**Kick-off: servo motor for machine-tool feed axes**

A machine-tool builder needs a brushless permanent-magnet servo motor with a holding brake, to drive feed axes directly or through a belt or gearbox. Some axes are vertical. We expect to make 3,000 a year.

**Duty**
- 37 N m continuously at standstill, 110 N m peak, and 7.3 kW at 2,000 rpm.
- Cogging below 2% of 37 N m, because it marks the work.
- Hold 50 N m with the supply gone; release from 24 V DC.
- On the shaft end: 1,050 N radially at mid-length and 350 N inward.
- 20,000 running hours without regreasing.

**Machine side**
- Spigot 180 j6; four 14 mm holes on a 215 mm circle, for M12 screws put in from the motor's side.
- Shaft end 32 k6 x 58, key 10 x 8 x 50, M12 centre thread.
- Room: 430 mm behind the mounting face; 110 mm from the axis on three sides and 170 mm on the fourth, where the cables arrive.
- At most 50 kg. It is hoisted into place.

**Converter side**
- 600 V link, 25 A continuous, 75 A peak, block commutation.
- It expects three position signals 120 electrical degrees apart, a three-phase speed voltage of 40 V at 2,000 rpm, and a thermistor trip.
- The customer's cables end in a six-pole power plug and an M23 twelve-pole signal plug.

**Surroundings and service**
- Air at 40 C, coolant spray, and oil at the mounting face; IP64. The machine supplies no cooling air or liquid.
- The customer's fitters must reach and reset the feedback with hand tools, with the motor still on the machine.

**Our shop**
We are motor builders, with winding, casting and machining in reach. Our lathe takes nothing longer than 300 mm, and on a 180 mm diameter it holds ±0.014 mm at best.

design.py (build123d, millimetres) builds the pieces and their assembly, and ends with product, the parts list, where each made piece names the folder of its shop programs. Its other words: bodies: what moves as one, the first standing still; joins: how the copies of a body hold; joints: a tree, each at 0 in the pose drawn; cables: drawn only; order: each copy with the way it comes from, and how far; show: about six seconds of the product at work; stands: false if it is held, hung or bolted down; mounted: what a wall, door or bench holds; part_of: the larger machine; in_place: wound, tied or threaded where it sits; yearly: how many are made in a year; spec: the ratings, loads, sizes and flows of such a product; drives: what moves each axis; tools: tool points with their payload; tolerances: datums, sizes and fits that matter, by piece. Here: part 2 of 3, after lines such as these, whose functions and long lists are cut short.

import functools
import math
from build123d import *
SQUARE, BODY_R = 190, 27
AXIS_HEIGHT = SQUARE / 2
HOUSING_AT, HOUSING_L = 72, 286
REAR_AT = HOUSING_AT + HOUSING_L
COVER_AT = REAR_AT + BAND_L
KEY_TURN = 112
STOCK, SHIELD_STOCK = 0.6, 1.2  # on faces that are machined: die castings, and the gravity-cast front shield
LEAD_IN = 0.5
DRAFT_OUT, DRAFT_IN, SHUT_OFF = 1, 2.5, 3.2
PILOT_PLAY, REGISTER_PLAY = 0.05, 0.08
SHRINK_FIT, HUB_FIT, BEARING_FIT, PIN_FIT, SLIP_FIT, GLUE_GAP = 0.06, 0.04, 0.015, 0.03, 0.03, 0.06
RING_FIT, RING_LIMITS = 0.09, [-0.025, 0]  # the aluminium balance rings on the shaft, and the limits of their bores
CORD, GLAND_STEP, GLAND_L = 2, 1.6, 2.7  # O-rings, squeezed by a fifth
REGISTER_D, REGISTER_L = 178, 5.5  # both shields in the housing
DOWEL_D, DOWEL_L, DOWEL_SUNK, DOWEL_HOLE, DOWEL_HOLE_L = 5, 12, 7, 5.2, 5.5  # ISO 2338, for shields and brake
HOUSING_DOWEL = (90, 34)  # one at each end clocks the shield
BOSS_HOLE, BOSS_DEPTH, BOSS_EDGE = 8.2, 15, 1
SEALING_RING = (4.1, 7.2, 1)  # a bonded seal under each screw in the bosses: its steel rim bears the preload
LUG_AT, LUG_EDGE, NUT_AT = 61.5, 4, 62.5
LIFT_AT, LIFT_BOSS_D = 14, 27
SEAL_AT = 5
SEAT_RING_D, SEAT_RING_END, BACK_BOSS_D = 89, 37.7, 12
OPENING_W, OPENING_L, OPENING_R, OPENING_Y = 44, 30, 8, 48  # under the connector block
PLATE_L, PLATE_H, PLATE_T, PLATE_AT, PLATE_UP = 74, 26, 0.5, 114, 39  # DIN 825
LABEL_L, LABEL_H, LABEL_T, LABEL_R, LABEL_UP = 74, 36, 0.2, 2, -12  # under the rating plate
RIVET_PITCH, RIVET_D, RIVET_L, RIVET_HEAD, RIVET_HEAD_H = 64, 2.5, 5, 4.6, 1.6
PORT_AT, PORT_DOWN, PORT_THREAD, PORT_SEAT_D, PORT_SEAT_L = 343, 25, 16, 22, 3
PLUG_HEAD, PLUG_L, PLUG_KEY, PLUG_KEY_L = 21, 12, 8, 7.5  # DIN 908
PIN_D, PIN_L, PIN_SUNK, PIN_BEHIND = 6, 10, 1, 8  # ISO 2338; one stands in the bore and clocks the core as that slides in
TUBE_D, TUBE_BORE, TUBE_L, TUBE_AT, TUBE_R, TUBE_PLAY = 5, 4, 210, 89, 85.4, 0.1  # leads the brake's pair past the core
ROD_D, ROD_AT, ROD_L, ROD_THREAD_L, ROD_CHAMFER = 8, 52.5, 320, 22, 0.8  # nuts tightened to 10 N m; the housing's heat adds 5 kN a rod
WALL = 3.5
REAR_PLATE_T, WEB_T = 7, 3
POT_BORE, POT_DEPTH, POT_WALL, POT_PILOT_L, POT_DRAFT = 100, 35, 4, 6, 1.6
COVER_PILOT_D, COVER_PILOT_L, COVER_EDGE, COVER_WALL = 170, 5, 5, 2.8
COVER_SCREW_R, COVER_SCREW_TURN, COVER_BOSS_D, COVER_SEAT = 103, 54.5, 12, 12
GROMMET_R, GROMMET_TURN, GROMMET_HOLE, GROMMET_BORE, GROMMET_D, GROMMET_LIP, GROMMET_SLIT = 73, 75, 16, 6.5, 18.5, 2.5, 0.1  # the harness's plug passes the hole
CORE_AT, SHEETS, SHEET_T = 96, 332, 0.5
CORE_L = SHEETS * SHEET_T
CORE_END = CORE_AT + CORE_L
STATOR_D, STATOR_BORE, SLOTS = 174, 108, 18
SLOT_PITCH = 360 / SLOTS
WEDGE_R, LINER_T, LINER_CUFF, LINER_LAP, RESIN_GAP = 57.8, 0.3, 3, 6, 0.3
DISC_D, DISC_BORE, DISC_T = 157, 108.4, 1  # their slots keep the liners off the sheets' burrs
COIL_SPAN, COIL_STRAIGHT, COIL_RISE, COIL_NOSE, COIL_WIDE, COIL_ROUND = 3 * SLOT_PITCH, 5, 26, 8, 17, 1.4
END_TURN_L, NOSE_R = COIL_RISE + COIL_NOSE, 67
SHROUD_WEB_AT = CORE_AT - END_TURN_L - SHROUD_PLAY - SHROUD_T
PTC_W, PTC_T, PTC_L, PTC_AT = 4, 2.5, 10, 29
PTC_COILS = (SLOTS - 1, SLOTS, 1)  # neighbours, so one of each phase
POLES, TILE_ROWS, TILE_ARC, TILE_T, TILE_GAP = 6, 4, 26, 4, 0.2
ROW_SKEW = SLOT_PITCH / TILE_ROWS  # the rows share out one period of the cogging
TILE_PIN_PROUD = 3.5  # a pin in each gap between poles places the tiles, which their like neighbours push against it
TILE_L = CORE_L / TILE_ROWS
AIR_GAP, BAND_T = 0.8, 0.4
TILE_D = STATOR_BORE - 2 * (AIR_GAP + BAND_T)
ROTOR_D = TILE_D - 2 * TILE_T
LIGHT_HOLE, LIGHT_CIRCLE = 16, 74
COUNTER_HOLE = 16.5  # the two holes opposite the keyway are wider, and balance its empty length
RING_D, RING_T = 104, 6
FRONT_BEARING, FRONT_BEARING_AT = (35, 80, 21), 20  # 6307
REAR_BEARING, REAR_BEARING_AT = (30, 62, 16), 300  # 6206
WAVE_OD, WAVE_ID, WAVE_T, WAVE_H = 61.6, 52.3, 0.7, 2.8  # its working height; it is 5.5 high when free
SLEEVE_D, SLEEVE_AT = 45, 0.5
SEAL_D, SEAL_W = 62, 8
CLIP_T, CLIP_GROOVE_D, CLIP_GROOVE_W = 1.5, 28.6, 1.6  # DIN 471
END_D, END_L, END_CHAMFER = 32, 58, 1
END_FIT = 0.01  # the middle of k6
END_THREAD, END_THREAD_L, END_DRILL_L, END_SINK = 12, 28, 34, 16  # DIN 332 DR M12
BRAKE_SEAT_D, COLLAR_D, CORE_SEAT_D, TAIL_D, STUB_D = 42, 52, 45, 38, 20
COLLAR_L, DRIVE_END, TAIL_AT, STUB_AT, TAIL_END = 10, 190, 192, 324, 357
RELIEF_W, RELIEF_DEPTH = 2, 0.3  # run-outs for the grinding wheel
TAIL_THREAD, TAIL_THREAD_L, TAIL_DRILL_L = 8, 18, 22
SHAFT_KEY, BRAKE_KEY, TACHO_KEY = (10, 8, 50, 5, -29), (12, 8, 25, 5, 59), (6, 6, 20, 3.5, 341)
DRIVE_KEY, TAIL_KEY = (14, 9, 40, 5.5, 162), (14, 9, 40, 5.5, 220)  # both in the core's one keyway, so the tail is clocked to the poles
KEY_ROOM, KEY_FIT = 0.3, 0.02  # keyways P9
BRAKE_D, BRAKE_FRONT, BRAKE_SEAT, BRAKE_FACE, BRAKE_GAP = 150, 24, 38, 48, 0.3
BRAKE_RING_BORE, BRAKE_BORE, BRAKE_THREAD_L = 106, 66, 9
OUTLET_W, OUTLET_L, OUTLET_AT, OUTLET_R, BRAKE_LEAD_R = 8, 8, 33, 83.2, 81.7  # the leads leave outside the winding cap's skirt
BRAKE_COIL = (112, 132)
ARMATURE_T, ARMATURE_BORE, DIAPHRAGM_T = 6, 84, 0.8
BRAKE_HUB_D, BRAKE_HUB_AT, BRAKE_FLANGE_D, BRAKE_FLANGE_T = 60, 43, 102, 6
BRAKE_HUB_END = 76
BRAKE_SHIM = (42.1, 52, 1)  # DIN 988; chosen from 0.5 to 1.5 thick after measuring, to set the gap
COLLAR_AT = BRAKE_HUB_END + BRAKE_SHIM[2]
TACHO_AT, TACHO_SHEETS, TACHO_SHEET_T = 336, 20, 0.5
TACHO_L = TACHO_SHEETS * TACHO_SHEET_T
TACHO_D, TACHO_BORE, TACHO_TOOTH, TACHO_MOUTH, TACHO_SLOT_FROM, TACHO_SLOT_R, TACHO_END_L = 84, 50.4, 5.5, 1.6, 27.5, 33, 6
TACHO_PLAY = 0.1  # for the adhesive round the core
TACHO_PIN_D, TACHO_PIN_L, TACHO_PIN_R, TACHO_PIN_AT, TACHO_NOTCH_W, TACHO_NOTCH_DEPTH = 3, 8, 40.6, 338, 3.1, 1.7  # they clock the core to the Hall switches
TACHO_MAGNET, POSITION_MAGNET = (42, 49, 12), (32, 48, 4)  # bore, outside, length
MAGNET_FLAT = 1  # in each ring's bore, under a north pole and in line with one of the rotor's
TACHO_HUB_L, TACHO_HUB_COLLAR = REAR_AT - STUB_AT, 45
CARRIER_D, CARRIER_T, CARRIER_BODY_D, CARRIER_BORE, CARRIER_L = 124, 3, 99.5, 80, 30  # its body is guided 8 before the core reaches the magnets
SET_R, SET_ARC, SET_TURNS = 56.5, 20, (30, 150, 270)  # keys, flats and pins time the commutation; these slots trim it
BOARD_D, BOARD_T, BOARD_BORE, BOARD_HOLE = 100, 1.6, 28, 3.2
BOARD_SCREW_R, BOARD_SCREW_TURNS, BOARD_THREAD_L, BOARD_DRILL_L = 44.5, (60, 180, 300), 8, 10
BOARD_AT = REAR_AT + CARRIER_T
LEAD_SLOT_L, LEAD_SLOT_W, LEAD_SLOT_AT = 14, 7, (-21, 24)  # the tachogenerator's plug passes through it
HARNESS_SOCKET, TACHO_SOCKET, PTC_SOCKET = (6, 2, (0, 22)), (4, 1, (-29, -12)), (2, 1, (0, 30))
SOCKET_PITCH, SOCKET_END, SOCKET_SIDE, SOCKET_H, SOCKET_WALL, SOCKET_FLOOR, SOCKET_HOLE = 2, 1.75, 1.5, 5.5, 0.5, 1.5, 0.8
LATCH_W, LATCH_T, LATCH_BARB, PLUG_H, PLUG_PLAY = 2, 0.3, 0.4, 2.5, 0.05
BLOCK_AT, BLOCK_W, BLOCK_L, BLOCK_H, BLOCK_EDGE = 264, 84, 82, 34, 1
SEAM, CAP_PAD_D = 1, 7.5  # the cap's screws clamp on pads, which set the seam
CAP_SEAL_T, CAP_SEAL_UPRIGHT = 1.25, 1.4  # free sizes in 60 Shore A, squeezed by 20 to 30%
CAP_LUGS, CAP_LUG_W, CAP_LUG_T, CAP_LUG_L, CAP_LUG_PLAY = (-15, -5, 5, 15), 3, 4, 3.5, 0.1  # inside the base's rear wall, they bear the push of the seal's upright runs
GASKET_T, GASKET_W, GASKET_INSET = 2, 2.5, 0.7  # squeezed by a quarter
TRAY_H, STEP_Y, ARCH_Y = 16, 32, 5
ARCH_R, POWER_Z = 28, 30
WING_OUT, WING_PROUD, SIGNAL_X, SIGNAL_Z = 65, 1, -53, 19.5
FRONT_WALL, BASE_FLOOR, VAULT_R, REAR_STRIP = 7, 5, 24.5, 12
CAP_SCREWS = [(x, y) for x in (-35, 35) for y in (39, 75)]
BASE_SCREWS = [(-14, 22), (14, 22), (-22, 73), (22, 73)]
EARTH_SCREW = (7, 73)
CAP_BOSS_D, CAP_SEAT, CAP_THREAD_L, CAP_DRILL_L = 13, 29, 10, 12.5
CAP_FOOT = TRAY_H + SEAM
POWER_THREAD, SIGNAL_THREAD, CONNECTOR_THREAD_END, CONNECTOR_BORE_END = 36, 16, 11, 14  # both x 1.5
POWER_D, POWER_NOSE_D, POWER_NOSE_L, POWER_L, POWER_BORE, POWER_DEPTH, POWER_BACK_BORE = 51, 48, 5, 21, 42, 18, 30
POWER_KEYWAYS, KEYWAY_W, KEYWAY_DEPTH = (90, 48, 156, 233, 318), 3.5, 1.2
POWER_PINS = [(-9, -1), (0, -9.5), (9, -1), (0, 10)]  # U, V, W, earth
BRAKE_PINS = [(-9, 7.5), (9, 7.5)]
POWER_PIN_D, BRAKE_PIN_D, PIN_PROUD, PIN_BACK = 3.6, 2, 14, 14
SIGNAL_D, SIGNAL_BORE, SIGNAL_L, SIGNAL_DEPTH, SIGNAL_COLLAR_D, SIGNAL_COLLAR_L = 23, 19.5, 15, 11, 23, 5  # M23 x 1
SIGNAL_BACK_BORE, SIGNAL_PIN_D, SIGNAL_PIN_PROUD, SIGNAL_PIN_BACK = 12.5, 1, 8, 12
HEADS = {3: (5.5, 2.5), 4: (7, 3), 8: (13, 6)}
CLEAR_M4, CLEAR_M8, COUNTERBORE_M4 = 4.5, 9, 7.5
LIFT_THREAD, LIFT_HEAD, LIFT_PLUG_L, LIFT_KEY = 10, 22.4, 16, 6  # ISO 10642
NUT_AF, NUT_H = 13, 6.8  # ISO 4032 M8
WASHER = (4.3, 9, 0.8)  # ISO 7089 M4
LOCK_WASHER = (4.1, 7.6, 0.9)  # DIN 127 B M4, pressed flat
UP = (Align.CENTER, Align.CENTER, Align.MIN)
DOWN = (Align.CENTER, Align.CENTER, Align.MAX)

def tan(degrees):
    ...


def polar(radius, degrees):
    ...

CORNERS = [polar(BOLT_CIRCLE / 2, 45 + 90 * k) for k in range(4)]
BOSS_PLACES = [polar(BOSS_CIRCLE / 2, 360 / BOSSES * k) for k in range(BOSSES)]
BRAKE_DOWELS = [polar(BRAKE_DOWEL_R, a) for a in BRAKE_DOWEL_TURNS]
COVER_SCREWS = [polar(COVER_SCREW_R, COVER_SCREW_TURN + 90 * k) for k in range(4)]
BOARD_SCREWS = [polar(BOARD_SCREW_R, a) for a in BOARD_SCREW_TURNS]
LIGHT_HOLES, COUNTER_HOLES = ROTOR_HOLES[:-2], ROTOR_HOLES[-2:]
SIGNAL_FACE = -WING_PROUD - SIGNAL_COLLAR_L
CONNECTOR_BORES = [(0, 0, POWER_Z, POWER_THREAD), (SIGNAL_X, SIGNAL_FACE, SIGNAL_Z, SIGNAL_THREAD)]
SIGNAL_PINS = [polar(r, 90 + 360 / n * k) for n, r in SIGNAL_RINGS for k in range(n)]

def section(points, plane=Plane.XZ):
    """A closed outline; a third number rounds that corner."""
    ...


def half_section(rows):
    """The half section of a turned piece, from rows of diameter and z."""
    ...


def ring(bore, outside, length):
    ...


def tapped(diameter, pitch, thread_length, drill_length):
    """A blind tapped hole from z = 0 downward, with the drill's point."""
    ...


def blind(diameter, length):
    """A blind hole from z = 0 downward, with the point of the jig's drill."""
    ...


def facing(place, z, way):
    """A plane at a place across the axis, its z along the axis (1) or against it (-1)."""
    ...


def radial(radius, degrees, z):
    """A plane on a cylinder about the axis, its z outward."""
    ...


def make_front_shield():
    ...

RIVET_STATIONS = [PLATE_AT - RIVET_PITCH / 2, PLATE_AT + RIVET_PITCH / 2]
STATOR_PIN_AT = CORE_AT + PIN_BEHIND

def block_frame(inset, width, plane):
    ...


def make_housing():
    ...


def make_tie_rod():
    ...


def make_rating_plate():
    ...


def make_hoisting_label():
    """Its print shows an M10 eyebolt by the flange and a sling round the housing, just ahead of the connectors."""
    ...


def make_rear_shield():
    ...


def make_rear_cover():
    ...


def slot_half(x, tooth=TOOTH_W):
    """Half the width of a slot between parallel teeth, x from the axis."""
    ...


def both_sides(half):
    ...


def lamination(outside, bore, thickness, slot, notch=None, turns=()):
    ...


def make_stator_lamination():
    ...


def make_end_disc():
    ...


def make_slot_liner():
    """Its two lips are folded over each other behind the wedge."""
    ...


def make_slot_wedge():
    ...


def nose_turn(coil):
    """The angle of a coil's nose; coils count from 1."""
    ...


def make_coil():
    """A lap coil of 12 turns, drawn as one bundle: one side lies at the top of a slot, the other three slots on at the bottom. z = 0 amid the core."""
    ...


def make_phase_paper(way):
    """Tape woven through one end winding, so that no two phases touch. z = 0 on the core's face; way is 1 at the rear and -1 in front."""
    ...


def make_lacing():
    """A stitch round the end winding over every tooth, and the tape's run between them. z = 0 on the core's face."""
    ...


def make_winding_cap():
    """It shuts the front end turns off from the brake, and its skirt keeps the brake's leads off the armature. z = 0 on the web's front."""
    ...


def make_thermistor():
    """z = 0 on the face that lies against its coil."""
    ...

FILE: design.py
# ======== Rotor
def stepped(steps):
    """A shaft's profile from rows of diameter, from, to and chamfer; each step has its chamfer on the side of the next smaller one."""
    points = []
    for k, (d, start, end, edge) in enumerate(steps):
        points += [(d - 2 * edge, start), (d, start + edge)] if k == 0 or steps[k - 1][0] < d else [(d, start)]
        points += [(d, end - edge), (d - 2 * edge, end)] if k == len(steps) - 1 or steps[k + 1][0] < d else [(d, end)]
    return points


FRONT_BEARING_END = FRONT_BEARING_AT + FRONT_BEARING[2]
# Drive shaft: z is the station. Tail shaft likewise, less TAIL_AT.
DRIVE_STEPS = [(END_D + END_FIT, -END_L, 0, END_CHAMFER), (FRONT_BEARING[0] + BEARING_FIT, 0, FRONT_BEARING_END, LEAD_IN), (BRAKE_SEAT_D + HUB_FIT, FRONT_BEARING_END, COLLAR_AT, LEAD_IN),
               (COLLAR_D, COLLAR_AT, CORE_AT - RING_T, LEAD_IN), (CORE_SEAT_D + SHRINK_FIT, CORE_AT - RING_T, DRIVE_END, END_CHAMFER)]
DRIVE_RELIEFS = [(END_D, -RELIEF_W), (FRONT_BEARING[0], FRONT_BEARING_END - RELIEF_W), (BRAKE_SEAT_D, COLLAR_AT - RELIEF_W), (CORE_SEAT_D, CORE_AT - RING_T)]
TAIL_COLLAR = CORE_END + RING_T
TAIL_STEPS = [(d, a - TAIL_AT, b - TAIL_AT, edge) for d, a, b, edge in (
    (CORE_SEAT_D + SHRINK_FIT, TAIL_AT, TAIL_COLLAR, END_CHAMFER), (COLLAR_D, TAIL_COLLAR, TAIL_COLLAR + COLLAR_L, LEAD_IN), (TAIL_D, TAIL_COLLAR + COLLAR_L, REAR_BEARING_AT, LEAD_IN),
    (REAR_BEARING[0] + BEARING_FIT, REAR_BEARING_AT, STUB_AT, END_CHAMFER), (STUB_D - SLIP_FIT, STUB_AT, TAIL_END, LEAD_IN))]
TAIL_RELIEFS = [(d, z - TAIL_AT) for d, z in ((CORE_SEAT_D, TAIL_COLLAR - RELIEF_W), (REAR_BEARING[0], REAR_BEARING_AT), (STUB_D, STUB_AT))]
CLIP_AT = REAR_BEARING_AT + REAR_BEARING[2]
TAIL_SINK, CENTRE_SINK, CENTRE_ANGLE = 10, 6, 60


def groove(d, z, width):
    return half_section([(d, z), (COLLAR_D + 1, z), (COLLAR_D + 1, z + width), (d, z + width)])


def keyway(key, shaft_d, origin=0):
    """The sketch of a keyway's floor, on the +y side of its shaft."""
    width, _, length, depth, station = key
    with BuildSketch(Plane((0, shaft_d / 2 - depth, station - origin), x_dir=(0, 0, 1), z_dir=(0, 1, 0))) as floor:
        SlotOverall(length, width - KEY_FIT)
    return floor.sketch


def centre_hole(mouth_d):
    """The 60 degree seat for a lathe's or grinder's centre, from z = 0 downward."""
    return Cone(0, mouth_d / 2, mouth_d / 2 / tan(CENTRE_ANGLE / 2), align=DOWN, mode=Mode.PRIVATE)


def make_drive_shaft():
    end_sink, centre = centre_hole(END_SINK), centre_hole(CENTRE_SINK)
    with BuildPart() as shaft:
        revolve(half_section([(0, -END_L), *stepped(DRIVE_STEPS), (0, DRIVE_END)]), Axis.Z)
        for d, z in DRIVE_RELIEFS:
            revolve(groove(d - 2 * RELIEF_DEPTH, z, RELIEF_W), Axis.Z, mode=Mode.SUBTRACT)
        extrude(keyway(SHAFT_KEY, END_D), END_D, mode=Mode.SUBTRACT)
        extrude(keyway(BRAKE_KEY, BRAKE_SEAT_D), END_D, mode=Mode.SUBTRACT)
        extrude(keyway(DRIVE_KEY, CORE_SEAT_D), END_D, mode=Mode.SUBTRACT)
        with Locations(Plane((0, 0, -END_L), z_dir=(0, 0, -1))):
            add([tapped(END_THREAD, 1.75, END_THREAD_L, END_DRILL_L), end_sink], mode=Mode.SUBTRACT)
        with Locations((0, 0, DRIVE_END)):
            add(centre, mode=Mode.SUBTRACT)
    return shaft.part


def make_tail_shaft():
    length, end_sink, centre = TAIL_END - TAIL_AT, centre_hole(TAIL_SINK), centre_hole(CENTRE_SINK)
    with BuildPart() as shaft:
        revolve(half_section([(0, 0), *stepped(TAIL_STEPS), (0, length)]), Axis.Z)
        for d, z in TAIL_RELIEFS:
            revolve(groove(d - 2 * RELIEF_DEPTH, z, RELIEF_W), Axis.Z, mode=Mode.SUBTRACT)
        revolve(groove(CLIP_GROOVE_D, CLIP_AT - TAIL_AT, CLIP_GROOVE_W), Axis.Z, mode=Mode.SUBTRACT)
        extrude(keyway(TAIL_KEY, CORE_SEAT_D, TAIL_AT), STUB_D, mode=Mode.SUBTRACT)
        extrude(keyway(TACHO_KEY, STUB_D, TAIL_AT), STUB_D, mode=Mode.SUBTRACT)
        with Locations((0, 0, length)):
            add([tapped(TAIL_THREAD, 1.25, TAIL_THREAD_L, TAIL_DRILL_L), end_sink], mode=Mode.SUBTRACT)
        with Locations(Plane.XY.rotated((180, 0, 0))):
            add(centre, mode=Mode.SUBTRACT)
    return shaft.part


def bush(bore, outside, length):
    """A turned ring with all four edges chamfered."""
    with BuildPart() as part:
        add(ring(bore, outside, length))
        chamfer(part.edges().filter_by(GeomType.CIRCLE), LEAD_IN)
    return part.part


def pole_turn(row, pole):
    """The middle of a pole in one row; the rows are staggered against cogging."""
    return 360 / POLES * pole + ROW_SKEW * (row - (TILE_ROWS - 1) / 2)


TILE_PINS = [(pole_turn(row, pole + 0.5), (row + 0.5) * TILE_L) for row in range(TILE_ROWS) for pole in range(POLES)]  # angle, z
TILE_PIN_SUNK = PIN_L - TILE_PIN_PROUD


def make_rotor_core():
    with BuildPart() as core:
        add(bush(CORE_SEAT_D, ROTOR_D - GLUE_GAP, CORE_L))
        with Locations(LIGHT_HOLES):
            Hole(LIGHT_HOLE / 2)
        with Locations(COUNTER_HOLES):
            Hole(COUNTER_HOLE / 2)
        Box(DRIVE_KEY[0], hub_keyway(DRIVE_KEY, CORE_SEAT_D), CORE_L, align=(Align.CENTER, Align.MIN, Align.MIN), mode=Mode.SUBTRACT)
        with Locations([radial(ROTOR_D / 2, turn, z) for turn, z in TILE_PINS]):
            add(blind(PIN_D - PIN_FIT, TILE_PIN_SUNK), mode=Mode.SUBTRACT)
    return core.part


RING_BORE = CORE_SEAT_D + SHRINK_FIT - RING_FIT


def make_balance_ring():
    return bush(RING_BORE, RING_D, RING_T)


SLEEVE_BORE, SLEEVE_L = FRONT_BEARING[0] + GLUE_GAP, FRONT_BEARING_AT - SLEEVE_AT


def make_shaft_sleeve():
    return bush(SLEEVE_BORE, SLEEVE_D, SLEEVE_L)


def make_magnet_tile():
    with BuildPart() as tile:
        revolve(section([(ROTOR_D / 2, TILE_GAP / 2), (TILE_D / 2, TILE_GAP / 2), (TILE_D / 2, TILE_L - TILE_GAP / 2), (ROTOR_D / 2, TILE_L - TILE_GAP / 2)], Plane.XZ.rotated((0, 0, -TILE_ARC / 2))), Axis.Z, TILE_ARC)
    return tile.part


def make_rotor_band():
    return ring(TILE_D, TILE_D + 2 * BAND_T, CORE_L)


def make_key(key):
    width, height, length, *_ = key
    with BuildPart() as part:
        with BuildSketch():
            SlotOverall(length, width)
        extrude(amount=height)
        chamfer(part.faces().filter_by(Plane.XY).edges(), LEAD_IN)
    return part.part


def hub_keyway(key, bore):
    """How far from the axis a hub's keyway reaches."""
    return bore / 2 + key[1] - key[3] + KEY_ROOM


# ======== Bearings and seals
def make_bearing_ring(sizes, outer):
    bore, outside, width = sizes
    across = (outside - bore) / 2
    land, pitch, ball = bore + 0.6 * across, (bore + outside) / 2, 0.55 * across
    with BuildPart() as race:
        add(bush(outside - 0.6 * across, outside, width) if outer else bush(bore, land, width))
        if outer:
            with Locations((0, 0, 0.6)):
                add(ring(land + 0.1, outside - 1, width - 1.2))
        with Locations((0, 0, width / 2)):
            Torus(pitch / 2, ball / 2 + (0 if outer else 0.04), mode=Mode.ADD if outer else Mode.SUBTRACT)
    return race.part


def make_wave_washer():
    def wave(radius):
        height = (WAVE_H - WAVE_T) / 2
        return Edge.make_spline([(*polar(radius, a), height + height * math.cos(math.radians(3 * a))) for a in range(0, 360, 10)], periodic=True)

    with BuildPart() as washer:
        extrude(Face.make_surface_from_curves(wave(WAVE_ID / 2), wave(WAVE_OD / 2)), amount=WAVE_T, dir=(0, 0, 1))
    return washer.part


def make_circlip():
    inner, back, lug, gap = CLIP_GROOVE_D / 2, 3.5, 5, 4.2
    with BuildPart() as clip:
        with BuildSketch():
            with Locations((0, 0.2 * back)):
                Circle(inner + 0.8 * back)
            with Locations((0, -inner)):
                Rectangle(gap + 8, 2 * lug)
            Circle(inner + lug, mode=Mode.INTERSECT)
            Circle(inner, mode=Mode.SUBTRACT)
            Rectangle(gap, 2 * inner, align=(Align.CENTER, Align.MAX), mode=Mode.SUBTRACT)
            with Locations((-gap, -inner - 2.4), (gap, -inner - 2.4)):
                Circle(1, mode=Mode.SUBTRACT)
        extrude(amount=CLIP_T)
    return clip.part


def make_shaft_seal():
    """z = 0 on its closed back; the lip and its spring face the oil outside."""
    r, room = SLEEVE_D / 2, (SEAL_D - SLEEVE_D) / 2
    case = [(0.93, 0), (1, 0.1), (1, 0.9), (0.93, 1), (0.76, 1), (0.72, 0.95), (0.72, 0.28)]
    lip = [(0.3, 0.28), (0.25, 0.42), (0.3, 0.56), (0.3, 0.76), (0.36, 0.8), (0.36, 0.88), (0.3, 0.95), (0.23, 0.95), (0, 0.72), (0.205, 0.28), (0.22, 0)]
    with BuildPart() as seal:
        revolve(section([(r + a * room, b * SEAL_W) for a, b in case] + [(r + a * SEAL_W, b * SEAL_W) for a, b in lip]), Axis.Z)
        with Locations((0, 0, 0.66 * SEAL_W)):
            Torus(r + 0.34 * SEAL_W, 0.07 * SEAL_W)  # garter spring
    return seal.part


O_RING_STRETCH = CORD - GLAND_STEP


def make_o_ring(bore):
    with BuildPart() as o_ring:
        Torus((bore + CORD) / 2, CORD / 2)
    return o_ring.part


def make_grommet():
    with BuildPart() as grommet:
        with Locations((0, 0, -GROMMET_LIP / 2), (0, 0, WEB_T + GROMMET_LIP / 2)):
            Cylinder(GROMMET_D / 2, GROMMET_LIP)
        fillet(grommet.edges().filter_by(GeomType.CIRCLE), 0.4 * GROMMET_LIP)
        Cylinder(GROMMET_HOLE / 2, WEB_T, align=UP)
        Hole(GROMMET_BORE / 2)
        Box(GROMMET_D, GROMMET_SLIT, GROMMET_D, align=(Align.MIN, Align.CENTER, Align.CENTER), mode=Mode.SUBTRACT)
    return grommet.part


# ======== Brake, drawn released: z = 0 where the magnet body faces the shield's bosses
def make_brake_body():
    front, face, bearing = BRAKE_FRONT - BRAKE_SEAT, BRAKE_FACE - BRAKE_SEAT, FRONT_BEARING_END - BRAKE_SEAT
    with BuildPart() as body:
        revolve(half_section([(BRAKE_RING_BORE, front), (BRAKE_D - 2, front), (BRAKE_D, front + 1), (BRAKE_D, face), (BRAKE_COIL[1], face), (BRAKE_COIL[1], face - 1), (BRAKE_COIL[0], face - 1), (BRAKE_COIL[0], face),
                              (BRAKE_BORE, face), (BRAKE_BORE, bearing), (FRONT_BEARING[1] + PILOT_PLAY, bearing), (FRONT_BEARING[1] + PILOT_PLAY, LEAD_IN), (FRONT_BEARING[1] + 1, 0), (BRAKE_RING_BORE, 0)]), Axis.Z)
        with Locations(BOSS_PLACES):
            Cylinder(2, BRAKE_THREAD_L, align=UP, mode=Mode.SUBTRACT)
        with Locations([facing(place, 0, -1) for place in BRAKE_DOWELS]):
            add(blind(DOWEL_HOLE, DOWEL_HOLE_L), mode=Mode.SUBTRACT)
        with Locations((0, OUTLET_R, OUTLET_AT - BRAKE_SEAT)):
            Box(OUTLET_W, OUTLET_R - BRAKE_D / 2 + 1, OUTLET_L, align=(Align.CENTER, Align.MAX, Align.MIN))
    return body.part


def make_brake_armature():
    plate, start, end = (z - BRAKE_SEAT for z in (BRAKE_FACE + BRAKE_GAP, BRAKE_HUB_AT, BRAKE_HUB_END))
    spring = plate + ARMATURE_T
    with BuildPart() as armature:
        with Locations((0, 0, start)):
            add(bush(BRAKE_SEAT_D, BRAKE_HUB_D, end - start))
        with Locations((0, 0, plate)):
            add(ring(ARMATURE_BORE, BRAKE_D, ARMATURE_T))
        with Locations((0, 0, spring)):
            add(ring(ARMATURE_BORE + 4, BRAKE_FLANGE_D - 2, DIAPHRAGM_T))
        with Locations((0, 0, spring + DIAPHRAGM_T)):
            add(ring(BRAKE_HUB_D - 2, BRAKE_FLANGE_D, BRAKE_FLANGE_T))
        Box(BRAKE_KEY[0], hub_keyway(BRAKE_KEY, BRAKE_SEAT_D), end, align=(Align.CENTER, Align.MIN, Align.MIN), mode=Mode.SUBTRACT)
    return armature.part


# ======== Tachogenerator and position sensor
TACHO_MAGNET_AT = TACHO_AT - (TACHO_MAGNET[2] - TACHO_L) / 2
TACHO_HUB_STEPS = [(TACHO_HUB_COLLAR, 0, TACHO_MAGNET_AT - STUB_AT, LEAD_IN), (TACHO_MAGNET[0] - GLUE_GAP, TACHO_MAGNET_AT - STUB_AT, TACHO_HUB_L - POSITION_MAGNET[2], LEAD_IN),
                   (POSITION_MAGNET[0] - GLUE_GAP, TACHO_HUB_L - POSITION_MAGNET[2], TACHO_HUB_L, LEAD_IN)]
TACHO_SLOT = both_sides([(TACHO_BORE / 2 - 1, -TACHO_MOUTH / 2), (TACHO_BORE / 2 + 1, -TACHO_MOUTH / 2, 0.3), (TACHO_SLOT_FROM, -slot_half(TACHO_SLOT_FROM, TACHO_TOOTH), 0.5),
                         (TACHO_SLOT_R, -slot_half(TACHO_SLOT_R, TACHO_TOOTH), 1)])
TACHO_NOTCH = both_sides([(TACHO_D / 2 - TACHO_NOTCH_DEPTH, -TACHO_NOTCH_W / 2, 0.3), (TACHO_D / 2 + 1, -TACHO_NOTCH_W / 2)])
TACHO_PIN_TURN = 90
HUB_FLATS = [(magnet[0] / 2 - MAGNET_FLAT - GLUE_GAP / 2, step[1]) for magnet, step in zip((TACHO_MAGNET, POSITION_MAGNET), TACHO_HUB_STEPS[1:])]  # x, and the z where it begins
TACHO_SHOULDER = TACHO_AT + TACHO_L - REAR_AT
CARRIER_OUTSIDE = [(CARRIER_BODY_D - 2, -CARRIER_L), (CARRIER_BODY_D, 1 - CARRIER_L), (CARRIER_BODY_D, -POT_PILOT_L - 1), (POT_BORE - PILOT_PLAY, 1 - POT_PILOT_L), (POT_BORE - PILOT_PLAY, 0), (CARRIER_D, 0), (CARRIER_D, CARRIER_T)]
CARRIER_INSIDE = [(TACHO_D + 1, -CARRIER_L), (TACHO_D, LEAD_IN - CARRIER_L), (TACHO_D, TACHO_SHOULDER), (CARRIER_BORE, TACHO_SHOULDER), (CARRIER_BORE, CARRIER_T)]


def make_tacho_hub():
    with BuildPart() as hub:
        revolve(half_section([(STUB_D, LEAD_IN), (STUB_D + 1, 0), *stepped(TACHO_HUB_STEPS), (STUB_D, TACHO_HUB_L)]), Axis.Z)
        Box(TACHO_KEY[0], hub_keyway(TACHO_KEY, STUB_D), TACHO_HUB_L, align=(Align.CENTER, Align.MIN, Align.MIN), mode=Mode.SUBTRACT)
        with Locations([(x, 0, z) for x, z in HUB_FLATS]):
            Box(MAGNET_FLAT + 1, STUB_D, TACHO_HUB_L, align=(Align.MIN, Align.CENTER, Align.MIN), mode=Mode.SUBTRACT)
    return hub.part


def make_ring_magnet(bore, outside, length):
    with BuildPart() as magnet:
        with BuildSketch():
            Circle(outside / 2)
            with BuildSketch(mode=Mode.SUBTRACT):
                Circle(bore / 2)
                split(bisect_by=Plane.YZ.offset(bore / 2 - MAGNET_FLAT), keep=Keep.BOTTOM)
        extrude(amount=length)
    return magnet.part


def make_tacho_lamination():
    return lamination(TACHO_D - TACHO_PLAY, TACHO_BORE, TACHO_SHEET_T, TACHO_SLOT, TACHO_NOTCH, [TACHO_PIN_TURN])


def make_tacho_winding():
    inner, outer = TACHO_SLOT_FROM + RESIN_GAP, TACHO_SLOT_R - RESIN_GAP
    side = both_sides([(inner, RESIN_GAP - slot_half(inner, TACHO_TOOTH), 0.8), (outer, RESIN_GAP - slot_half(outer, TACHO_TOOTH), 1)])
    with BuildPart() as winding:
        with BuildSketch(Plane.XY.offset(-TACHO_END_L / 2)):
            with PolarLocations(0, SLOTS):
                add(section(side, Plane.XY))
        extrude(amount=TACHO_L + TACHO_END_L)
        for z in (1 - TACHO_END_L, TACHO_L + 1):
            revolve(section([(inner - 0.8, z, 2), (outer + 1.5, z, 2), (outer + 1.5, z + TACHO_END_L - 1, 2), (inner - 0.8, z + TACHO_END_L - 1, 2)]), Axis.Z)
    return winding.part


def make_tacho_carrier():
    """z = 0 where its flange seats on the rear shield."""
    with BuildPart() as carrier:
        revolve(half_section(CARRIER_OUTSIDE + CARRIER_INSIDE[::-1]), Axis.Z)
        with BuildSketch():
            for turn in SET_TURNS:
                SlotArc(Edge.make_circle(SET_R, start_angle=turn - SET_ARC / 2, end_angle=turn + SET_ARC / 2), CLEAR_M4)
        extrude(amount=CARRIER_T, mode=Mode.SUBTRACT)
        with Locations([(x, y, CARRIER_T) for x, y in BOARD_SCREWS]):
            add(tapped(3, 0.5, BOARD_THREAD_L, BOARD_DRILL_L), mode=Mode.SUBTRACT)
        with Locations(radial(CARRIER_BODY_D / 2, TACHO_PIN_TURN, TACHO_PIN_AT - REAR_AT)):
            Hole((TACHO_PIN_D - PIN_FIT) / 2, TACHO_PIN_L + 2)
    return carrier.part


BOARD_SOCKETS = (HARNESS_SOCKET, TACHO_SOCKET, PTC_SOCKET)


def socket_pins(socket):
    """They count along each row from +x, the upper row first."""
    poles, rows, (x, y) = socket
    return [(x + SOCKET_PITCH * ((poles - 1) / 2 - k), y + SOCKET_PITCH * ((rows - 1) / 2 - row)) for row in range(rows) for k in range(poles)]


def make_sensor_board():
    """The Hall switches sit underneath, facing the position magnet; the sockets on top."""
    with BuildPart() as board:
        with BuildSketch():
            Circle(BOARD_D / 2)
            Circle(BOARD_BORE / 2, mode=Mode.SUBTRACT)
            with Locations(BOARD_SCREWS):
                Circle(BOARD_HOLE / 2, mode=Mode.SUBTRACT)
            with Locations(LEAD_SLOT_AT):
                SlotOverall(LEAD_SLOT_L, LEAD_SLOT_W, mode=Mode.SUBTRACT)
            with Locations([pin for socket in BOARD_SOCKETS for pin in socket_pins(socket)]):
                Circle(SOCKET_HOLE / 2, mode=Mode.SUBTRACT)
        extrude(amount=BOARD_T)
    return board.part


def socket_size(socket):
    poles, rows, _ = socket
    return SOCKET_PITCH * (poles - 1) + 2 * SOCKET_END, SOCKET_PITCH * (rows - 1) + 2 * SOCKET_SIDE


def plug_nose(socket, play):
    """The part of a plug that lies in its socket; one cut corner keys it."""
    length, width = (size - 2 * SOCKET_WALL - 2 * play for size in socket_size(socket))
    with BuildSketch(Plane.XY.offset(SOCKET_FLOOR)) as nose:
        Rectangle(length, width)
        chamfer(nose.vertices().sort_by_distance((length, width, 0))[0], 0.7)
    return nose.sketch


def make_plug(socket):
    with BuildPart() as plug:
        extrude(plug_nose(socket, PLUG_PLAY), SOCKET_H - SOCKET_FLOOR)
        with Locations((0, 0, SOCKET_H)):
            Box(*socket_size(socket), PLUG_H, align=UP)
    return plug.part


def make_socket(socket):
    """A spring latch at each end hooks over the plug."""
    end, hook = socket_size(socket)[0] / 2, SOCKET_H + PLUG_H + PLUG_PLAY
    arm = end + LATCH_T
    with BuildPart() as body:
        Box(*socket_size(socket), SOCKET_H, align=UP)
        extrude(plug_nose(socket, 0), SOCKET_H, mode=Mode.SUBTRACT)
        latch = [(end, 0), (arm + LATCH_T, 0), (arm + LATCH_T, hook + 1.5), (arm, hook + 1.5), (end - LATCH_BARB, hook + LATCH_T), (end - LATCH_BARB, hook), (arm, hook), (arm, 1), (end, 1)]
        for side in (1, -1):
            extrude(section([(side * x, z) for x, z in latch]), LATCH_W / 2, both=True)
    return body.part


# ======== Connector block: base, cap and their seals share one origin, under the middle of the front face
def above_seam(up, back, reach=2):
    """The side view of all that lies more than so far above and behind the stepped joint of base and cap."""
    top, lean = POWER_Z + ARCH_R + reach, tan(SHUT_OFF)
    return section([(BLOCK_L + reach, TRAY_H + up), (STEP_Y + back + (BLOCK_H - TRAY_H) * lean, TRAY_H + up), (STEP_Y + back, BLOCK_H + up),
                    (ARCH_Y + back, BLOCK_H + up), (ARCH_Y + back - (top - BLOCK_H) * lean, top), (BLOCK_L + reach, top)], Plane.YZ)


def upright(x0, x1, y0, y1, z, radius):
    with BuildSketch(Plane.XY.offset(z)) as plan:
        with Locations(((x0 + x1) / 2, (y0 + y1) / 2)):
            RectangleRounded(x1 - x0, y1 - y0, radius)
    return plan.sketch


def arch(radius, y, foot):
    """A round arch about the power connector, its legs flaring down to foot."""
    flare = 3
    spring = polar(radius, flare)
    leg = spring[0] + (POWER_Z + spring[1] - foot) * tan(flare)
    with BuildSketch(Plane.XZ.offset(-y)) as outline:
        with BuildLine():
            ThreePointArc((spring[0], POWER_Z + spring[1]), (0, POWER_Z + radius), (-spring[0], POWER_Z + spring[1]))
            Polyline((-spring[0], POWER_Z + spring[1]), (-leg, foot), (leg, foot), (spring[0], POWER_Z + spring[1]))
        make_face()
    return outline.sketch


@functools.cache
def block_skin():
    with BuildPart() as skin:
        extrude(arch(ARCH_R, -2, TRAY_H), -BLOCK_L - 2)
        extrude(section([(BLOCK_L - 1, 0), (BLOCK_L + 1, 0), (BLOCK_L + 1, 2 * POWER_Z), (BLOCK_L - 1 - 2 * POWER_Z * tan(DRAFT_OUT), 2 * POWER_Z)], Plane.YZ), BLOCK_W, both=True, mode=Mode.SUBTRACT)
        fillet(skin.faces().sort_by(Axis.Y)[-1].edges().group_by(Axis.Z)[-1] + skin.faces().sort_by(Axis.Y)[-1].edges().group_by(Axis.Z)[-2], 2)
        extrude(upright(-BLOCK_W / 2, BLOCK_W / 2, -2, BLOCK_L, -STOCK, BLOCK_EDGE), BLOCK_H + STOCK, taper=DRAFT_OUT)
        split(bisect_by=Plane.XZ, keep=Keep.BOTTOM)
    return skin.part


def tray_room(z0, z1):
    """The hollow of the tray, narrowing from z0 to z1, less the four screw bosses."""
    with BuildPart() as room:
        extrude(upright(WALL - BLOCK_W / 2, BLOCK_W / 2 - WALL, STEP_Y + WALL + SEAM, BLOCK_L - WALL, z0, 2), z1 - z0, taper=DRAFT_IN)
        with Locations([Plane((x, y, z0), z_dir=(0, 0, z1 - z0)) for x, y in CAP_SCREWS]):
            Cone(CAP_BOSS_D / 2 - 0.6, CAP_BOSS_D / 2, abs(z1 - z0), align=UP, mode=Mode.SUBTRACT)
    return room.part


def shoulder_rooms():
    """The hollows under the shoulders and in the signal wing, which open downward."""
    near = VAULT_R - 4
    with BuildPart() as rooms:
        for x0, x1 in ((near, BLOCK_W / 2 - WALL), (WALL - WING_OUT, -near)):
            extrude(upright(x0, x1, FRONT_WALL - 1.5, STEP_Y - WALL, -STOCK, 2), BLOCK_H + STOCK - WALL + 0.5, taper=SHUT_OFF)
        # They reach on under the step, which would be too thick to cast
        for x0, x1 in ((VAULT_R + 2.5, BLOCK_W / 2 - WALL - 0.5), (WALL + 0.5 - BLOCK_W / 2, -VAULT_R - 2.5)):
            extrude(upright(x0, x1, STEP_Y - 3 * WALL, STEP_Y + 1, -STOCK, 2), TRAY_H + STOCK - WALL, taper=SHUT_OFF)
    return rooms.part


def middle_room():
    """The trough behind the power connector, which opens upward."""
    top = POWER_Z + ARCH_R
    with BuildPart() as room:
        extrude(upright(1.2 - VAULT_R, VAULT_R - 1.2, FRONT_WALL + 0.5, BLOCK_L - REAR_STRIP - 2 * WALL, BASE_FLOOR, 2), top - BASE_FLOOR, taper=-1.5)
    return room.part


def floor_window():
    with BuildPart() as window:
        extrude(upright(-OPENING_W / 2 - 0.5, OPENING_W / 2 + 0.5, OPENING_Y - OPENING_L / 2, OPENING_Y + OPENING_L / 2 + 1, -STOCK, OPENING_R), BASE_FLOOR + STOCK, taper=DRAFT_IN)
    return window.part


def connector_cores():
    with BuildPart() as cores:
        for x, y, z, d in CONNECTOR_BORES:
            with Locations(Plane((x, y, z), z_dir=(0, 1, 0))):
                Cone(d / 2 - 1.1, d / 2 - 1.6, FRONT_WALL + 1 - y, align=UP)
    return cores.part

@functools.cache
def connector_base_casting():
    with BuildPart() as base:
        extrude(upright(-WING_OUT, 0.4 - BLOCK_W / 2 + 1.5, -WING_PROUD - 2, STEP_Y, -STOCK, BLOCK_EDGE), BLOCK_H + STOCK, taper=DRAFT_OUT)
        split(bisect_by=Plane.XZ.offset(WING_PROUD), keep=Keep.BOTTOM)
        with Locations(Plane((SIGNAL_X, SIGNAL_FACE, SIGNAL_Z), z_dir=(0, 1, 0))):
            Cone(SIGNAL_COLLAR_D / 2 - 0.3, SIGNAL_COLLAR_D / 2, SIGNAL_COLLAR_L, align=UP)
        add(block_skin())
        extrude(above_seam(0, 0), BLOCK_W, both=True, mode=Mode.SUBTRACT)
        extrude(arch(VAULT_R - 0.4, 1, TRAY_H), -FRONT_WALL - 1)  # the lip under the cap, which carries the power connector's thread
        add([middle_room(), tray_room(TRAY_H, BASE_FLOOR)], mode=Mode.SUBTRACT)
        add([shoulder_rooms(), floor_window(), connector_cores()], mode=Mode.SUBTRACT)
        with Locations([(x, y, CAP_FOOT) for x, y in CAP_SCREWS]):
            Cone(CAP_PAD_D / 2, CAP_PAD_D / 2 - 0.1, SEAM, align=DOWN)
            Cone(1.2, 1.5, CAP_THREAD_L, align=DOWN, mode=Mode.SUBTRACT)
    return base.part


def make_connector_base():
    with BuildPart() as base:
        add(connector_base_casting())
        split(bisect_by=Plane.XY, keep=Keep.TOP)
        with Locations([(x, y, CAP_FOOT) for x, y in CAP_SCREWS]):
            add(tapped(4, 0.7, CAP_THREAD_L, CAP_DRILL_L), mode=Mode.SUBTRACT)
        with Locations([(x, y, BASE_FLOOR) for x, y in [*BASE_SCREWS, EARTH_SCREW]]):
            Cylinder(CLEAR_M4 / 2, BASE_FLOOR, align=DOWN, mode=Mode.SUBTRACT)
        for x, y, z, d in CONNECTOR_BORES:
            with Locations(Plane((x, y, z), z_dir=(0, 1, 0))):
                Cylinder(d / 2, CONNECTOR_THREAD_END - y, align=UP, mode=Mode.SUBTRACT)
    return base.part


def cap_room():
    with BuildPart() as room:
        extrude(arch(VAULT_R, 0, TRAY_H), -BLOCK_L)
        extrude(section([(BLOCK_L - WALL - 0.5, 0), (BLOCK_L + 1, 0), (BLOCK_L + 1, 2 * POWER_Z), (BLOCK_L - WALL - 0.5 - 2 * POWER_Z * tan(1.5), 2 * POWER_Z)], Plane.YZ), BLOCK_W, both=True, mode=Mode.SUBTRACT)
        add(tray_room(TRAY_H, BLOCK_H - WALL + 0.5))
    return room.part


def cap_lugs():
    """Ribs down the cap's rear wall, which end in lugs inside the base's; their tips are bevelled to lead them in."""
    wall, tip, top = BLOCK_L - WALL - CAP_LUG_PLAY, TRAY_H - CAP_LUG_L, POWER_Z + ARCH_R
    back, front = wall - (CAP_LUG_L - 1.5) * tan(DRAFT_IN), wall - CAP_LUG_T
    side = section([(front - 1, tip), (back - 0.8, tip), (back, tip + 1.5), (wall, TRAY_H), (wall + 0.05, CAP_FOOT + 0.5), (wall + 0.5, CAP_FOOT + 0.5), (wall + 0.5, top), (front - 1, top)], Plane.YZ)
    with BuildPart() as lugs:
        for x in CAP_LUGS:
            extrude(upright(x - CAP_LUG_W / 2, x + CAP_LUG_W / 2, front, wall + 2, tip, 0.5), top - tip, taper=-DRAFT_OUT)
        extrude(side, BLOCK_W, both=True, mode=Mode.INTERSECT)
        extrude(arch(VAULT_R + 1, 0, 0), -BLOCK_L, mode=Mode.INTERSECT)
    return lugs.part


def make_connector_cap():
    with BuildPart() as cap:
        add(block_skin())
        extrude(above_seam(SEAM, SEAM), BLOCK_W, both=True, mode=Mode.INTERSECT)
        add(cap_room(), mode=Mode.SUBTRACT)
        add(cap_lugs())
        with Locations([(x, y, BLOCK_H) for x, y in CAP_SCREWS]):
            Cone(COUNTERBORE_M4 / 2, COUNTERBORE_M4 / 2 + 0.3, BLOCK_H - CAP_SEAT, align=DOWN, mode=Mode.SUBTRACT)
        with Locations([(x, y, TRAY_H) for x, y in CAP_SCREWS]):
            Cone(CLEAR_M4 / 2 + 0.55, CLEAR_M4 / 2, CAP_SEAT - TRAY_H, align=UP, mode=Mode.SUBTRACT)
    return cap.part


def make_cap_seal():
    with BuildPart() as seal:
        add(block_skin())
        extrude(above_seam(0, 0), BLOCK_W, both=True, mode=Mode.INTERSECT)
        extrude(above_seam(CAP_SEAL_T, CAP_SEAL_UPRIGHT), BLOCK_W, both=True, mode=Mode.SUBTRACT)
        add(cap_room(), mode=Mode.SUBTRACT)
        with Locations([(x, y, TRAY_H) for x, y in CAP_SCREWS]):
            Cylinder(CAP_PAD_D / 2 + 0.15, CAP_SEAL_T, align=UP, mode=Mode.SUBTRACT)
        # Up each step it stays a narrow strip, under the arch's wall
        with Locations([(side * (ARCH_R + 0.5 + BLOCK_W / 2), STEP_Y, TRAY_H + CAP_SEAL_T) for side in (-1, 1)]):
            Box(BLOCK_W, 2 * WALL, BLOCK_H, align=UP, mode=Mode.SUBTRACT)
    return seal.part


def make_block_gasket():
    with BuildPart() as gasket:
        extrude(block_frame(GASKET_INSET, GASKET_W, Plane.XY), GASKET_T)
    return gasket.part


# ======== Connectors: z = 0 on the block's face, the mouth toward +z, y up
def threaded_shell(outside, bore, depth, thread, back_bore):
    """A receptacle's shell from its outer profile, with its mounting thread."""
    length = outside[-1][1]
    return half_section([(thread - 1, -FRONT_WALL), (thread, LEAD_IN - FRONT_WALL), (thread, 0), *outside, (bore + 1, length), (bore, length - LEAD_IN), (bore, length - depth - 2), (back_bore, length - depth - 2), (back_bore, -FRONT_WALL)])


def thread_crests(d, start, end, pitch):
    return [point for k in range(int((end - start) / pitch)) for point in ((d, start + k * pitch), (d - 0.7 * pitch, start + (k + 0.5) * pitch))] + [(d, end)]


def make_power_shell():
    nose = POWER_L - POWER_NOSE_L
    with BuildPart() as shell:
        revolve(threaded_shell([(POWER_D, 0), *thread_crests(POWER_D, 3, nose - 1, 1.5), (POWER_NOSE_D, nose + 0.5), (POWER_NOSE_D, POWER_L - LEAD_IN), (POWER_NOSE_D - 1, POWER_L)], POWER_BORE, POWER_DEPTH, POWER_THREAD, POWER_BACK_BORE), Axis.Z)
        with BuildSketch(Plane.XY.offset(POWER_L)):
            with Locations([Location(polar(POWER_BORE / 2, a), a) for a in POWER_KEYWAYS]):
                Rectangle(2 * KEYWAY_DEPTH, KEYWAY_W)
        extrude(amount=-POWER_DEPTH, mode=Mode.SUBTRACT)
    return shell.part


def insert(bore, face, back_bore, pins):
    with BuildPart() as part:
        with Locations((0, 0, face)):
            Cylinder(bore / 2 + 0.02, 2, align=DOWN)
            Cylinder(back_bore / 2, face + FRONT_WALL + 2, align=DOWN)
        for d, places in pins:
            with Locations(places):
                Hole(d / 2)
    return part.part


def make_power_insert():
    return insert(POWER_BORE, POWER_L - POWER_DEPTH, POWER_BACK_BORE, [(POWER_PIN_D, POWER_PINS), (BRAKE_PIN_D, BRAKE_PINS)])


def make_signal_shell():
    plain = SIGNAL_D - 1.2
    with BuildPart() as shell:
        revolve(threaded_shell([(plain, 0), (plain, 3.4), *thread_crests(SIGNAL_D, 4, SIGNAL_L - 3, 1), (plain, SIGNAL_L - 2.4), (plain, SIGNAL_L)],
                               SIGNAL_BORE, SIGNAL_DEPTH, SIGNAL_THREAD, SIGNAL_BACK_BORE), Axis.Z)
    return shell.part


def make_signal_insert():
    return insert(SIGNAL_BORE, SIGNAL_L - SIGNAL_DEPTH, SIGNAL_BACK_BORE, [(SIGNAL_PIN_D, SIGNAL_PINS)])


def make_contact(d, tip, back):
    with BuildPart() as pin:
        with Locations((0, 0, tip)):
            Cylinder(d / 2, tip + back, align=DOWN)
        fillet(pin.edges().filter_by(GeomType.CIRCLE).sort_by(Axis.Z)[-1], 0.4 * d)
    return pin.part


TERMINAL_T, TERMINAL_NECK, TERMINAL_BARREL, TERMINAL_L = 1, 7.5, 5.6, 13.7


def make_ring_terminal():
    with BuildPart() as terminal:
        with BuildSketch():
            Circle(4.75)
            Rectangle(TERMINAL_NECK + 0.6, 0.85 * TERMINAL_BARREL, align=(Align.MIN, Align.CENTER))
            Circle(WASHER[0] / 2, mode=Mode.SUBTRACT)
        extrude(amount=TERMINAL_T)
        with BuildSketch(Plane.YZ.offset(TERMINAL_NECK)):
            with Locations((0, TERMINAL_BARREL / 2)):
                Circle(TERMINAL_BARREL / 2)
                Circle(TERMINAL_BARREL / 2 - TERMINAL_T, mode=Mode.SUBTRACT)
        extrude(amount=TERMINAL_L - TERMINAL_NECK)
    return terminal.part


# ======== Fasteners: z = 0 on the face that bears, the shank toward -z
def hex_socket(across, z):
    with BuildSketch(Plane.XY.offset(z)) as socket:
        RegularPolygon(across / 2, 6, major_radius=False)
    return socket.sketch


def make_cap_screw(d, length):
    head, key = HEADS[d]
    with BuildPart() as screw:
        revolve(half_section([(0, -length), (0.8 * d, -length), (d, 0.1 * d - length), (d, 0), (head, 0), (head, 0.9 * d), (head - 0.2 * d, d), (0, d)]), Axis.Z)
        extrude(hex_socket(key, d), -0.55 * d, mode=Mode.SUBTRACT)
    return screw.part


def make_neck_plug():
    with BuildPart() as screw:
        revolve(half_section([(0, -LIFT_PLUG_L), (LIFT_THREAD - 2, -LIFT_PLUG_L), (LIFT_THREAD, 1 - LIFT_PLUG_L), (LIFT_THREAD, (LIFT_THREAD - LIFT_HEAD) / 2), (LIFT_HEAD, 0), (0, 0)]), Axis.Z)
        extrude(hex_socket(LIFT_KEY, 0), -4.4, mode=Mode.SUBTRACT)
    return screw.part


def make_side_plug():
    with BuildPart() as plug:
        revolve(half_section([(0, -PLUG_L), (PORT_THREAD - 2, -PLUG_L), (PORT_THREAD, 1 - PLUG_L), (PORT_THREAD, 0), (PLUG_HEAD, 0), (PLUG_HEAD, PORT_SEAT_L - LEAD_IN), (PLUG_HEAD - 1, PORT_SEAT_L), (0, PORT_SEAT_L)]), Axis.Z)
        extrude(hex_socket(PLUG_KEY, PORT_SEAT_L), -PLUG_KEY_L, mode=Mode.SUBTRACT)
    return plug.part


def make_nut():
    corner = NUT_AF / math.cos(math.radians(30)) + 0.1
    with BuildPart() as nut:
        extrude(hex_socket(NUT_AF, 0), NUT_H)
        revolve(half_section([(ROD_D, 0), (NUT_AF - 0.1, 0), (corner, 0.8), (corner, NUT_H - 0.8), (NUT_AF - 0.1, NUT_H), (ROD_D, NUT_H)]), Axis.Z, mode=Mode.INTERSECT)
    return nut.part


def make_lock_washer():
    with BuildPart() as washer:
        add(ring(*LOCK_WASHER))
        with Locations(Location((LOCK_WASHER[1] / 2, 0, LOCK_WASHER[2] / 2), (30, 0, 0))):
            Box(LOCK_WASHER[1] / 2 + 1, 0.3, 4 * LOCK_WASHER[2], mode=Mode.SUBTRACT)
    return washer.part


def make_dowel(d, length):
    with BuildPart() as pin:
        Cylinder(d / 2, length, align=UP)
        chamfer(pin.edges().filter_by(GeomType.CIRCLE), d / 10)
    return pin.part


def make_drive_rivet():
    with BuildPart() as rivet:
        revolve(half_section([(0, -RIVET_L), (RIVET_D - 0.6, -RIVET_L), (RIVET_D, 0.6 - RIVET_L), (RIVET_D, 0), (RIVET_HEAD, 0), (RIVET_HEAD, RIVET_HEAD_H, RIVET_HEAD_H - 0.1), (0, RIVET_HEAD_H)]), Axis.Z)
    return rivet.part


# ======== Places
MOTOR = Plane((0, 0, AXIS_HEIGHT), x_dir=(-1, 0, 0), z_dir=(0, 1, 0)).location
ROTOR = MOTOR * Rot(0, 0, KEY_TURN)
BLOCK = Pos(0, BLOCK_AT, SQUARE)
POWER = BLOCK * Pos(0, 0, POWER_Z) * Rot(90, 0, 0)
SIGNAL = BLOCK * Pos(SIGNAL_X, SIGNAL_FACE, SIGNAL_Z) * Rot(90, 0, 0)
FORWARD = Rot(180, 0, 0)


def on_side(station, height, out=0):
    """A place on the housing's near side, z outward."""
    return Plane((SQUARE / 2 + out, station, AXIS_HEIGHT + height), x_dir=(0, 1, 0), z_dir=(1, 0, 0)).location


def key_place(key, shaft_d):
    return ROTOR * Plane((0, shaft_d / 2 - key[3], key[4]), x_dir=(0, 0, 1), z_dir=(0, 1, 0)).location


def tile_turns(first_pole):
    """Row and angle of the tiles of every second pole; two tiles make a pole."""
    return [(row, pole_turn(row, pole) + side * (TILE_ARC + 0.5) / 2) for row in range(TILE_ROWS) for pole in range(first_pole, POLES, 2) for side in (-1, 1)]


def tile_places(first_pole):
    return [ROTOR * Pos(0, 0, CORE_AT + row * TILE_L) * Rot(0, 0, turn) for row, turn in tile_turns(first_pole)]


def thermistor_place(coil):
    """Between two noses of the rear end winding, on the flank that has no paper."""
    return MOTOR * Rot(0, 0, nose_turn(coil) - COIL_WIDE / 2) * Pos(NOSE_R, 0, CORE_END + PTC_AT) * Rot(90, 0, 0)


def copies(make, places):
    piece = make()
    return [place * piece for place in places]


if __name__ == "__main__":
    big_o_ring, screw_m4x12, screw_m4x20, tile = make_o_ring(REGISTER_D - O_RING_STRETCH), make_cap_screw(4, 12), make_cap_screw(4, 20), make_magnet_tile()
    slots = [Rot(0, 0, SLOT_PITCH * k) for k in range(SLOTS)]
    board_top, dowel, pin, core_key, lacing = BOARD_AT + BOARD_T, make_dowel(DOWEL_D, DOWEL_L), make_dowel(PIN_D, PIN_L), make_key(DRIVE_KEY), make_lacing()
    assembly = Compound(children=[
        MOTOR * Pos(0, 0, HOUSING_AT) * make_housing(),  # Housing-1
        MOTOR * make_front_shield(),  # Front shield-1
        MOTOR * Pos(0, 0, REAR_AT) * make_rear_shield(),  # Rear shield-1
        MOTOR * Pos(0, 0, COVER_AT) * make_rear_cover(),  # Rear cover-1
        *[MOTOR * Pos(*HOUSING_DOWEL, z) * dowel for z in (HOUSING_AT + DOWEL_SUNK - DOWEL_L, REAR_AT - DOWEL_SUNK)],  # Housing dowel
        *copies(make_tie_rod, [MOTOR * Pos(x, y, ROD_AT) for x, y in CORNERS]),  # Tie rod
        *copies(make_nut, [MOTOR * Pos(x, y, NUT_AT) * FORWARD for x, y in CORNERS]),  # Tie rod nut
        *[MOTOR * Pos(0, 0, z) * big_o_ring for z in (HOUSING_AT + GLAND_L / 2, REAR_AT - GLAND_L / 2)],  # Shield O-ring
        MOTOR * Pos(0, 0, COVER_AT - GLAND_L / 2) * make_o_ring(COVER_PILOT_D - O_RING_STRETCH),  # Cover O-ring-1
        *[MOTOR * Pos(x, y, COVER_AT + COVER_SEAT) * screw_m4x20 for x, y in COVER_SCREWS],  # Cover screw
        Pos(0, LIFT_AT, SQUARE) * make_neck_plug(),  # Neck plug-1
        on_side(PORT_AT, -PORT_DOWN, -PORT_SEAT_L) * make_side_plug(),  # Side plug-1
        on_side(PLATE_AT, PLATE_UP) * make_rating_plate(),  # Rating plate-1
        *copies(make_drive_rivet, [on_side(z, PLATE_UP, PLATE_T) for z in RIVET_STATIONS]),  # Drive rivet
        on_side(PLATE_AT, LABEL_UP) * make_hoisting_label(),  # Hoisting label-1
        *copies(make_stator_lamination, [MOTOR * Pos(0, 0, CORE_AT + k * SHEET_T) for k in range(SHEETS)]),  # Stator lamination
        *copies(make_end_disc, [MOTOR * Pos(0, 0, z) for z in (CORE_AT - DISC_T, CORE_END)]),  # End disc
        *copies(make_slot_liner, [MOTOR * Pos(0, 0, CORE_AT - LINER_CUFF) * slot for slot in slots]),  # Slot liner
        *copies(make_slot_wedge, [MOTOR * Pos(0, 0, CORE_AT - LINER_CUFF) * slot for slot in slots]),  # Slot wedge
        *copies(make_coil, [MOTOR * Pos(0, 0, CORE_AT + CORE_L / 2) * slot * Rot(0, 0, COIL_SPAN / 2) for slot in slots]),  # Stator coil
        MOTOR * Pos(0, 0, CORE_AT) * make_phase_paper(-1),  # Front phase paper-1
        MOTOR * Pos(0, 0, CORE_END) * make_phase_paper(1),  # Rear phase paper-1
        *[MOTOR * place * lacing for place in (Pos(0, 0, CORE_AT) * FORWARD, Pos(0, 0, CORE_END))],  # Winding lacing
        MOTOR * Pos(0, 0, SHROUD_WEB_AT) * make_winding_cap(),  # Winding cap-1
        *copies(make_thermistor, [thermistor_place(coil) for coil in PTC_COILS]),  # Thermistor
        Pos(0, STATOR_PIN_AT, PIN_SUNK) * pin,  # Stator pin-1
        MOTOR * Pos(0, TUBE_R, TUBE_AT) * ring(TUBE_BORE, TUBE_D, TUBE_L),  # Lead tube-1
        ROTOR * make_drive_shaft(),  # Drive shaft-1
        ROTOR * Pos(0, 0, TAIL_AT) * make_tail_shaft(),  # Tail shaft-1
        ROTOR * Pos(0, 0, CORE_AT) * make_rotor_core(),  # Rotor core-1
        *[key_place(key, CORE_SEAT_D) * core_key for key in (DRIVE_KEY, TAIL_KEY)],  # Core key
        *[ROTOR * radial(ROTOR_D / 2 - TILE_PIN_SUNK, turn, CORE_AT + z).location * pin for turn, z in TILE_PINS],  # Tile pin
        *copies(make_balance_ring, [ROTOR * Pos(0, 0, z) for z in (CORE_AT - RING_T, CORE_END)]),  # Balance ring
        *[place * tile for place in tile_places(0)],  # North magnet
        *[place * tile for place in tile_places(1)],  # South magnet
        ROTOR * Pos(0, 0, CORE_AT) * make_rotor_band(),  # Rotor band-1
        ROTOR * Pos(0, 0, SLEEVE_AT) * make_shaft_sleeve(),  # Shaft sleeve-1
        key_place(SHAFT_KEY, END_D) * make_key(SHAFT_KEY),  # Shaft key-1
        MOTOR * Pos(0, 0, SEAL_AT + SEAL_W) * FORWARD * make_shaft_seal(),  # Shaft seal-1
        ROTOR * Pos(0, 0, FRONT_BEARING_AT) * make_bearing_ring(FRONT_BEARING, False),  # Front bearing inner ring-1
        MOTOR * Pos(0, 0, FRONT_BEARING_AT) * make_bearing_ring(FRONT_BEARING, True),  # Front bearing outer ring-1
        ROTOR * Pos(0, 0, REAR_BEARING_AT) * make_bearing_ring(REAR_BEARING, False),  # Rear bearing inner ring-1
        MOTOR * Pos(0, 0, REAR_BEARING_AT) * make_bearing_ring(REAR_BEARING, True),  # Rear bearing outer ring-1
        ROTOR * Pos(0, 0, CLIP_AT) * make_circlip(),  # Circlip-1
        MOTOR * Pos(0, 0, CLIP_AT) * make_wave_washer(),  # Wave washer-1
        MOTOR * Pos(0, 0, BRAKE_SEAT) * make_brake_body(),  # Brake magnet body-1
        ROTOR * Pos(0, 0, BRAKE_SEAT) * make_brake_armature(),  # Brake armature-1
        key_place(BRAKE_KEY, BRAKE_SEAT_D) * make_key(BRAKE_KEY),  # Brake key-1
        ROTOR * Pos(0, 0, BRAKE_HUB_END) * ring(*BRAKE_SHIM),  # Brake shim-1
        *[MOTOR * Pos(x, y, SEAT_RING_END - DOWEL_SUNK) * dowel for x, y in BRAKE_DOWELS],  # Brake dowel
        *copies(lambda: ring(*SEALING_RING), [MOTOR * Pos(x, y, BOSS_DEPTH) * FORWARD for x, y in BOSS_PLACES]),  # Sealing ring
        *copies(lambda: make_cap_screw(4, 30), [MOTOR * Pos(x, y, BOSS_DEPTH - SEALING_RING[2]) * FORWARD for x, y in BOSS_PLACES]),  # Brake screw
        ROTOR * Pos(0, 0, STUB_AT) * make_tacho_hub(),  # Tacho hub-1
        key_place(TACHO_KEY, STUB_D) * make_key(TACHO_KEY),  # Tacho key-1
        ROTOR * Pos(0, 0, TACHO_MAGNET_AT) * make_ring_magnet(*TACHO_MAGNET),  # Tacho magnet ring-1
        ROTOR * Pos(0, 0, REAR_AT - POSITION_MAGNET[2]) * make_ring_magnet(*POSITION_MAGNET),  # Position encoder magnet-1
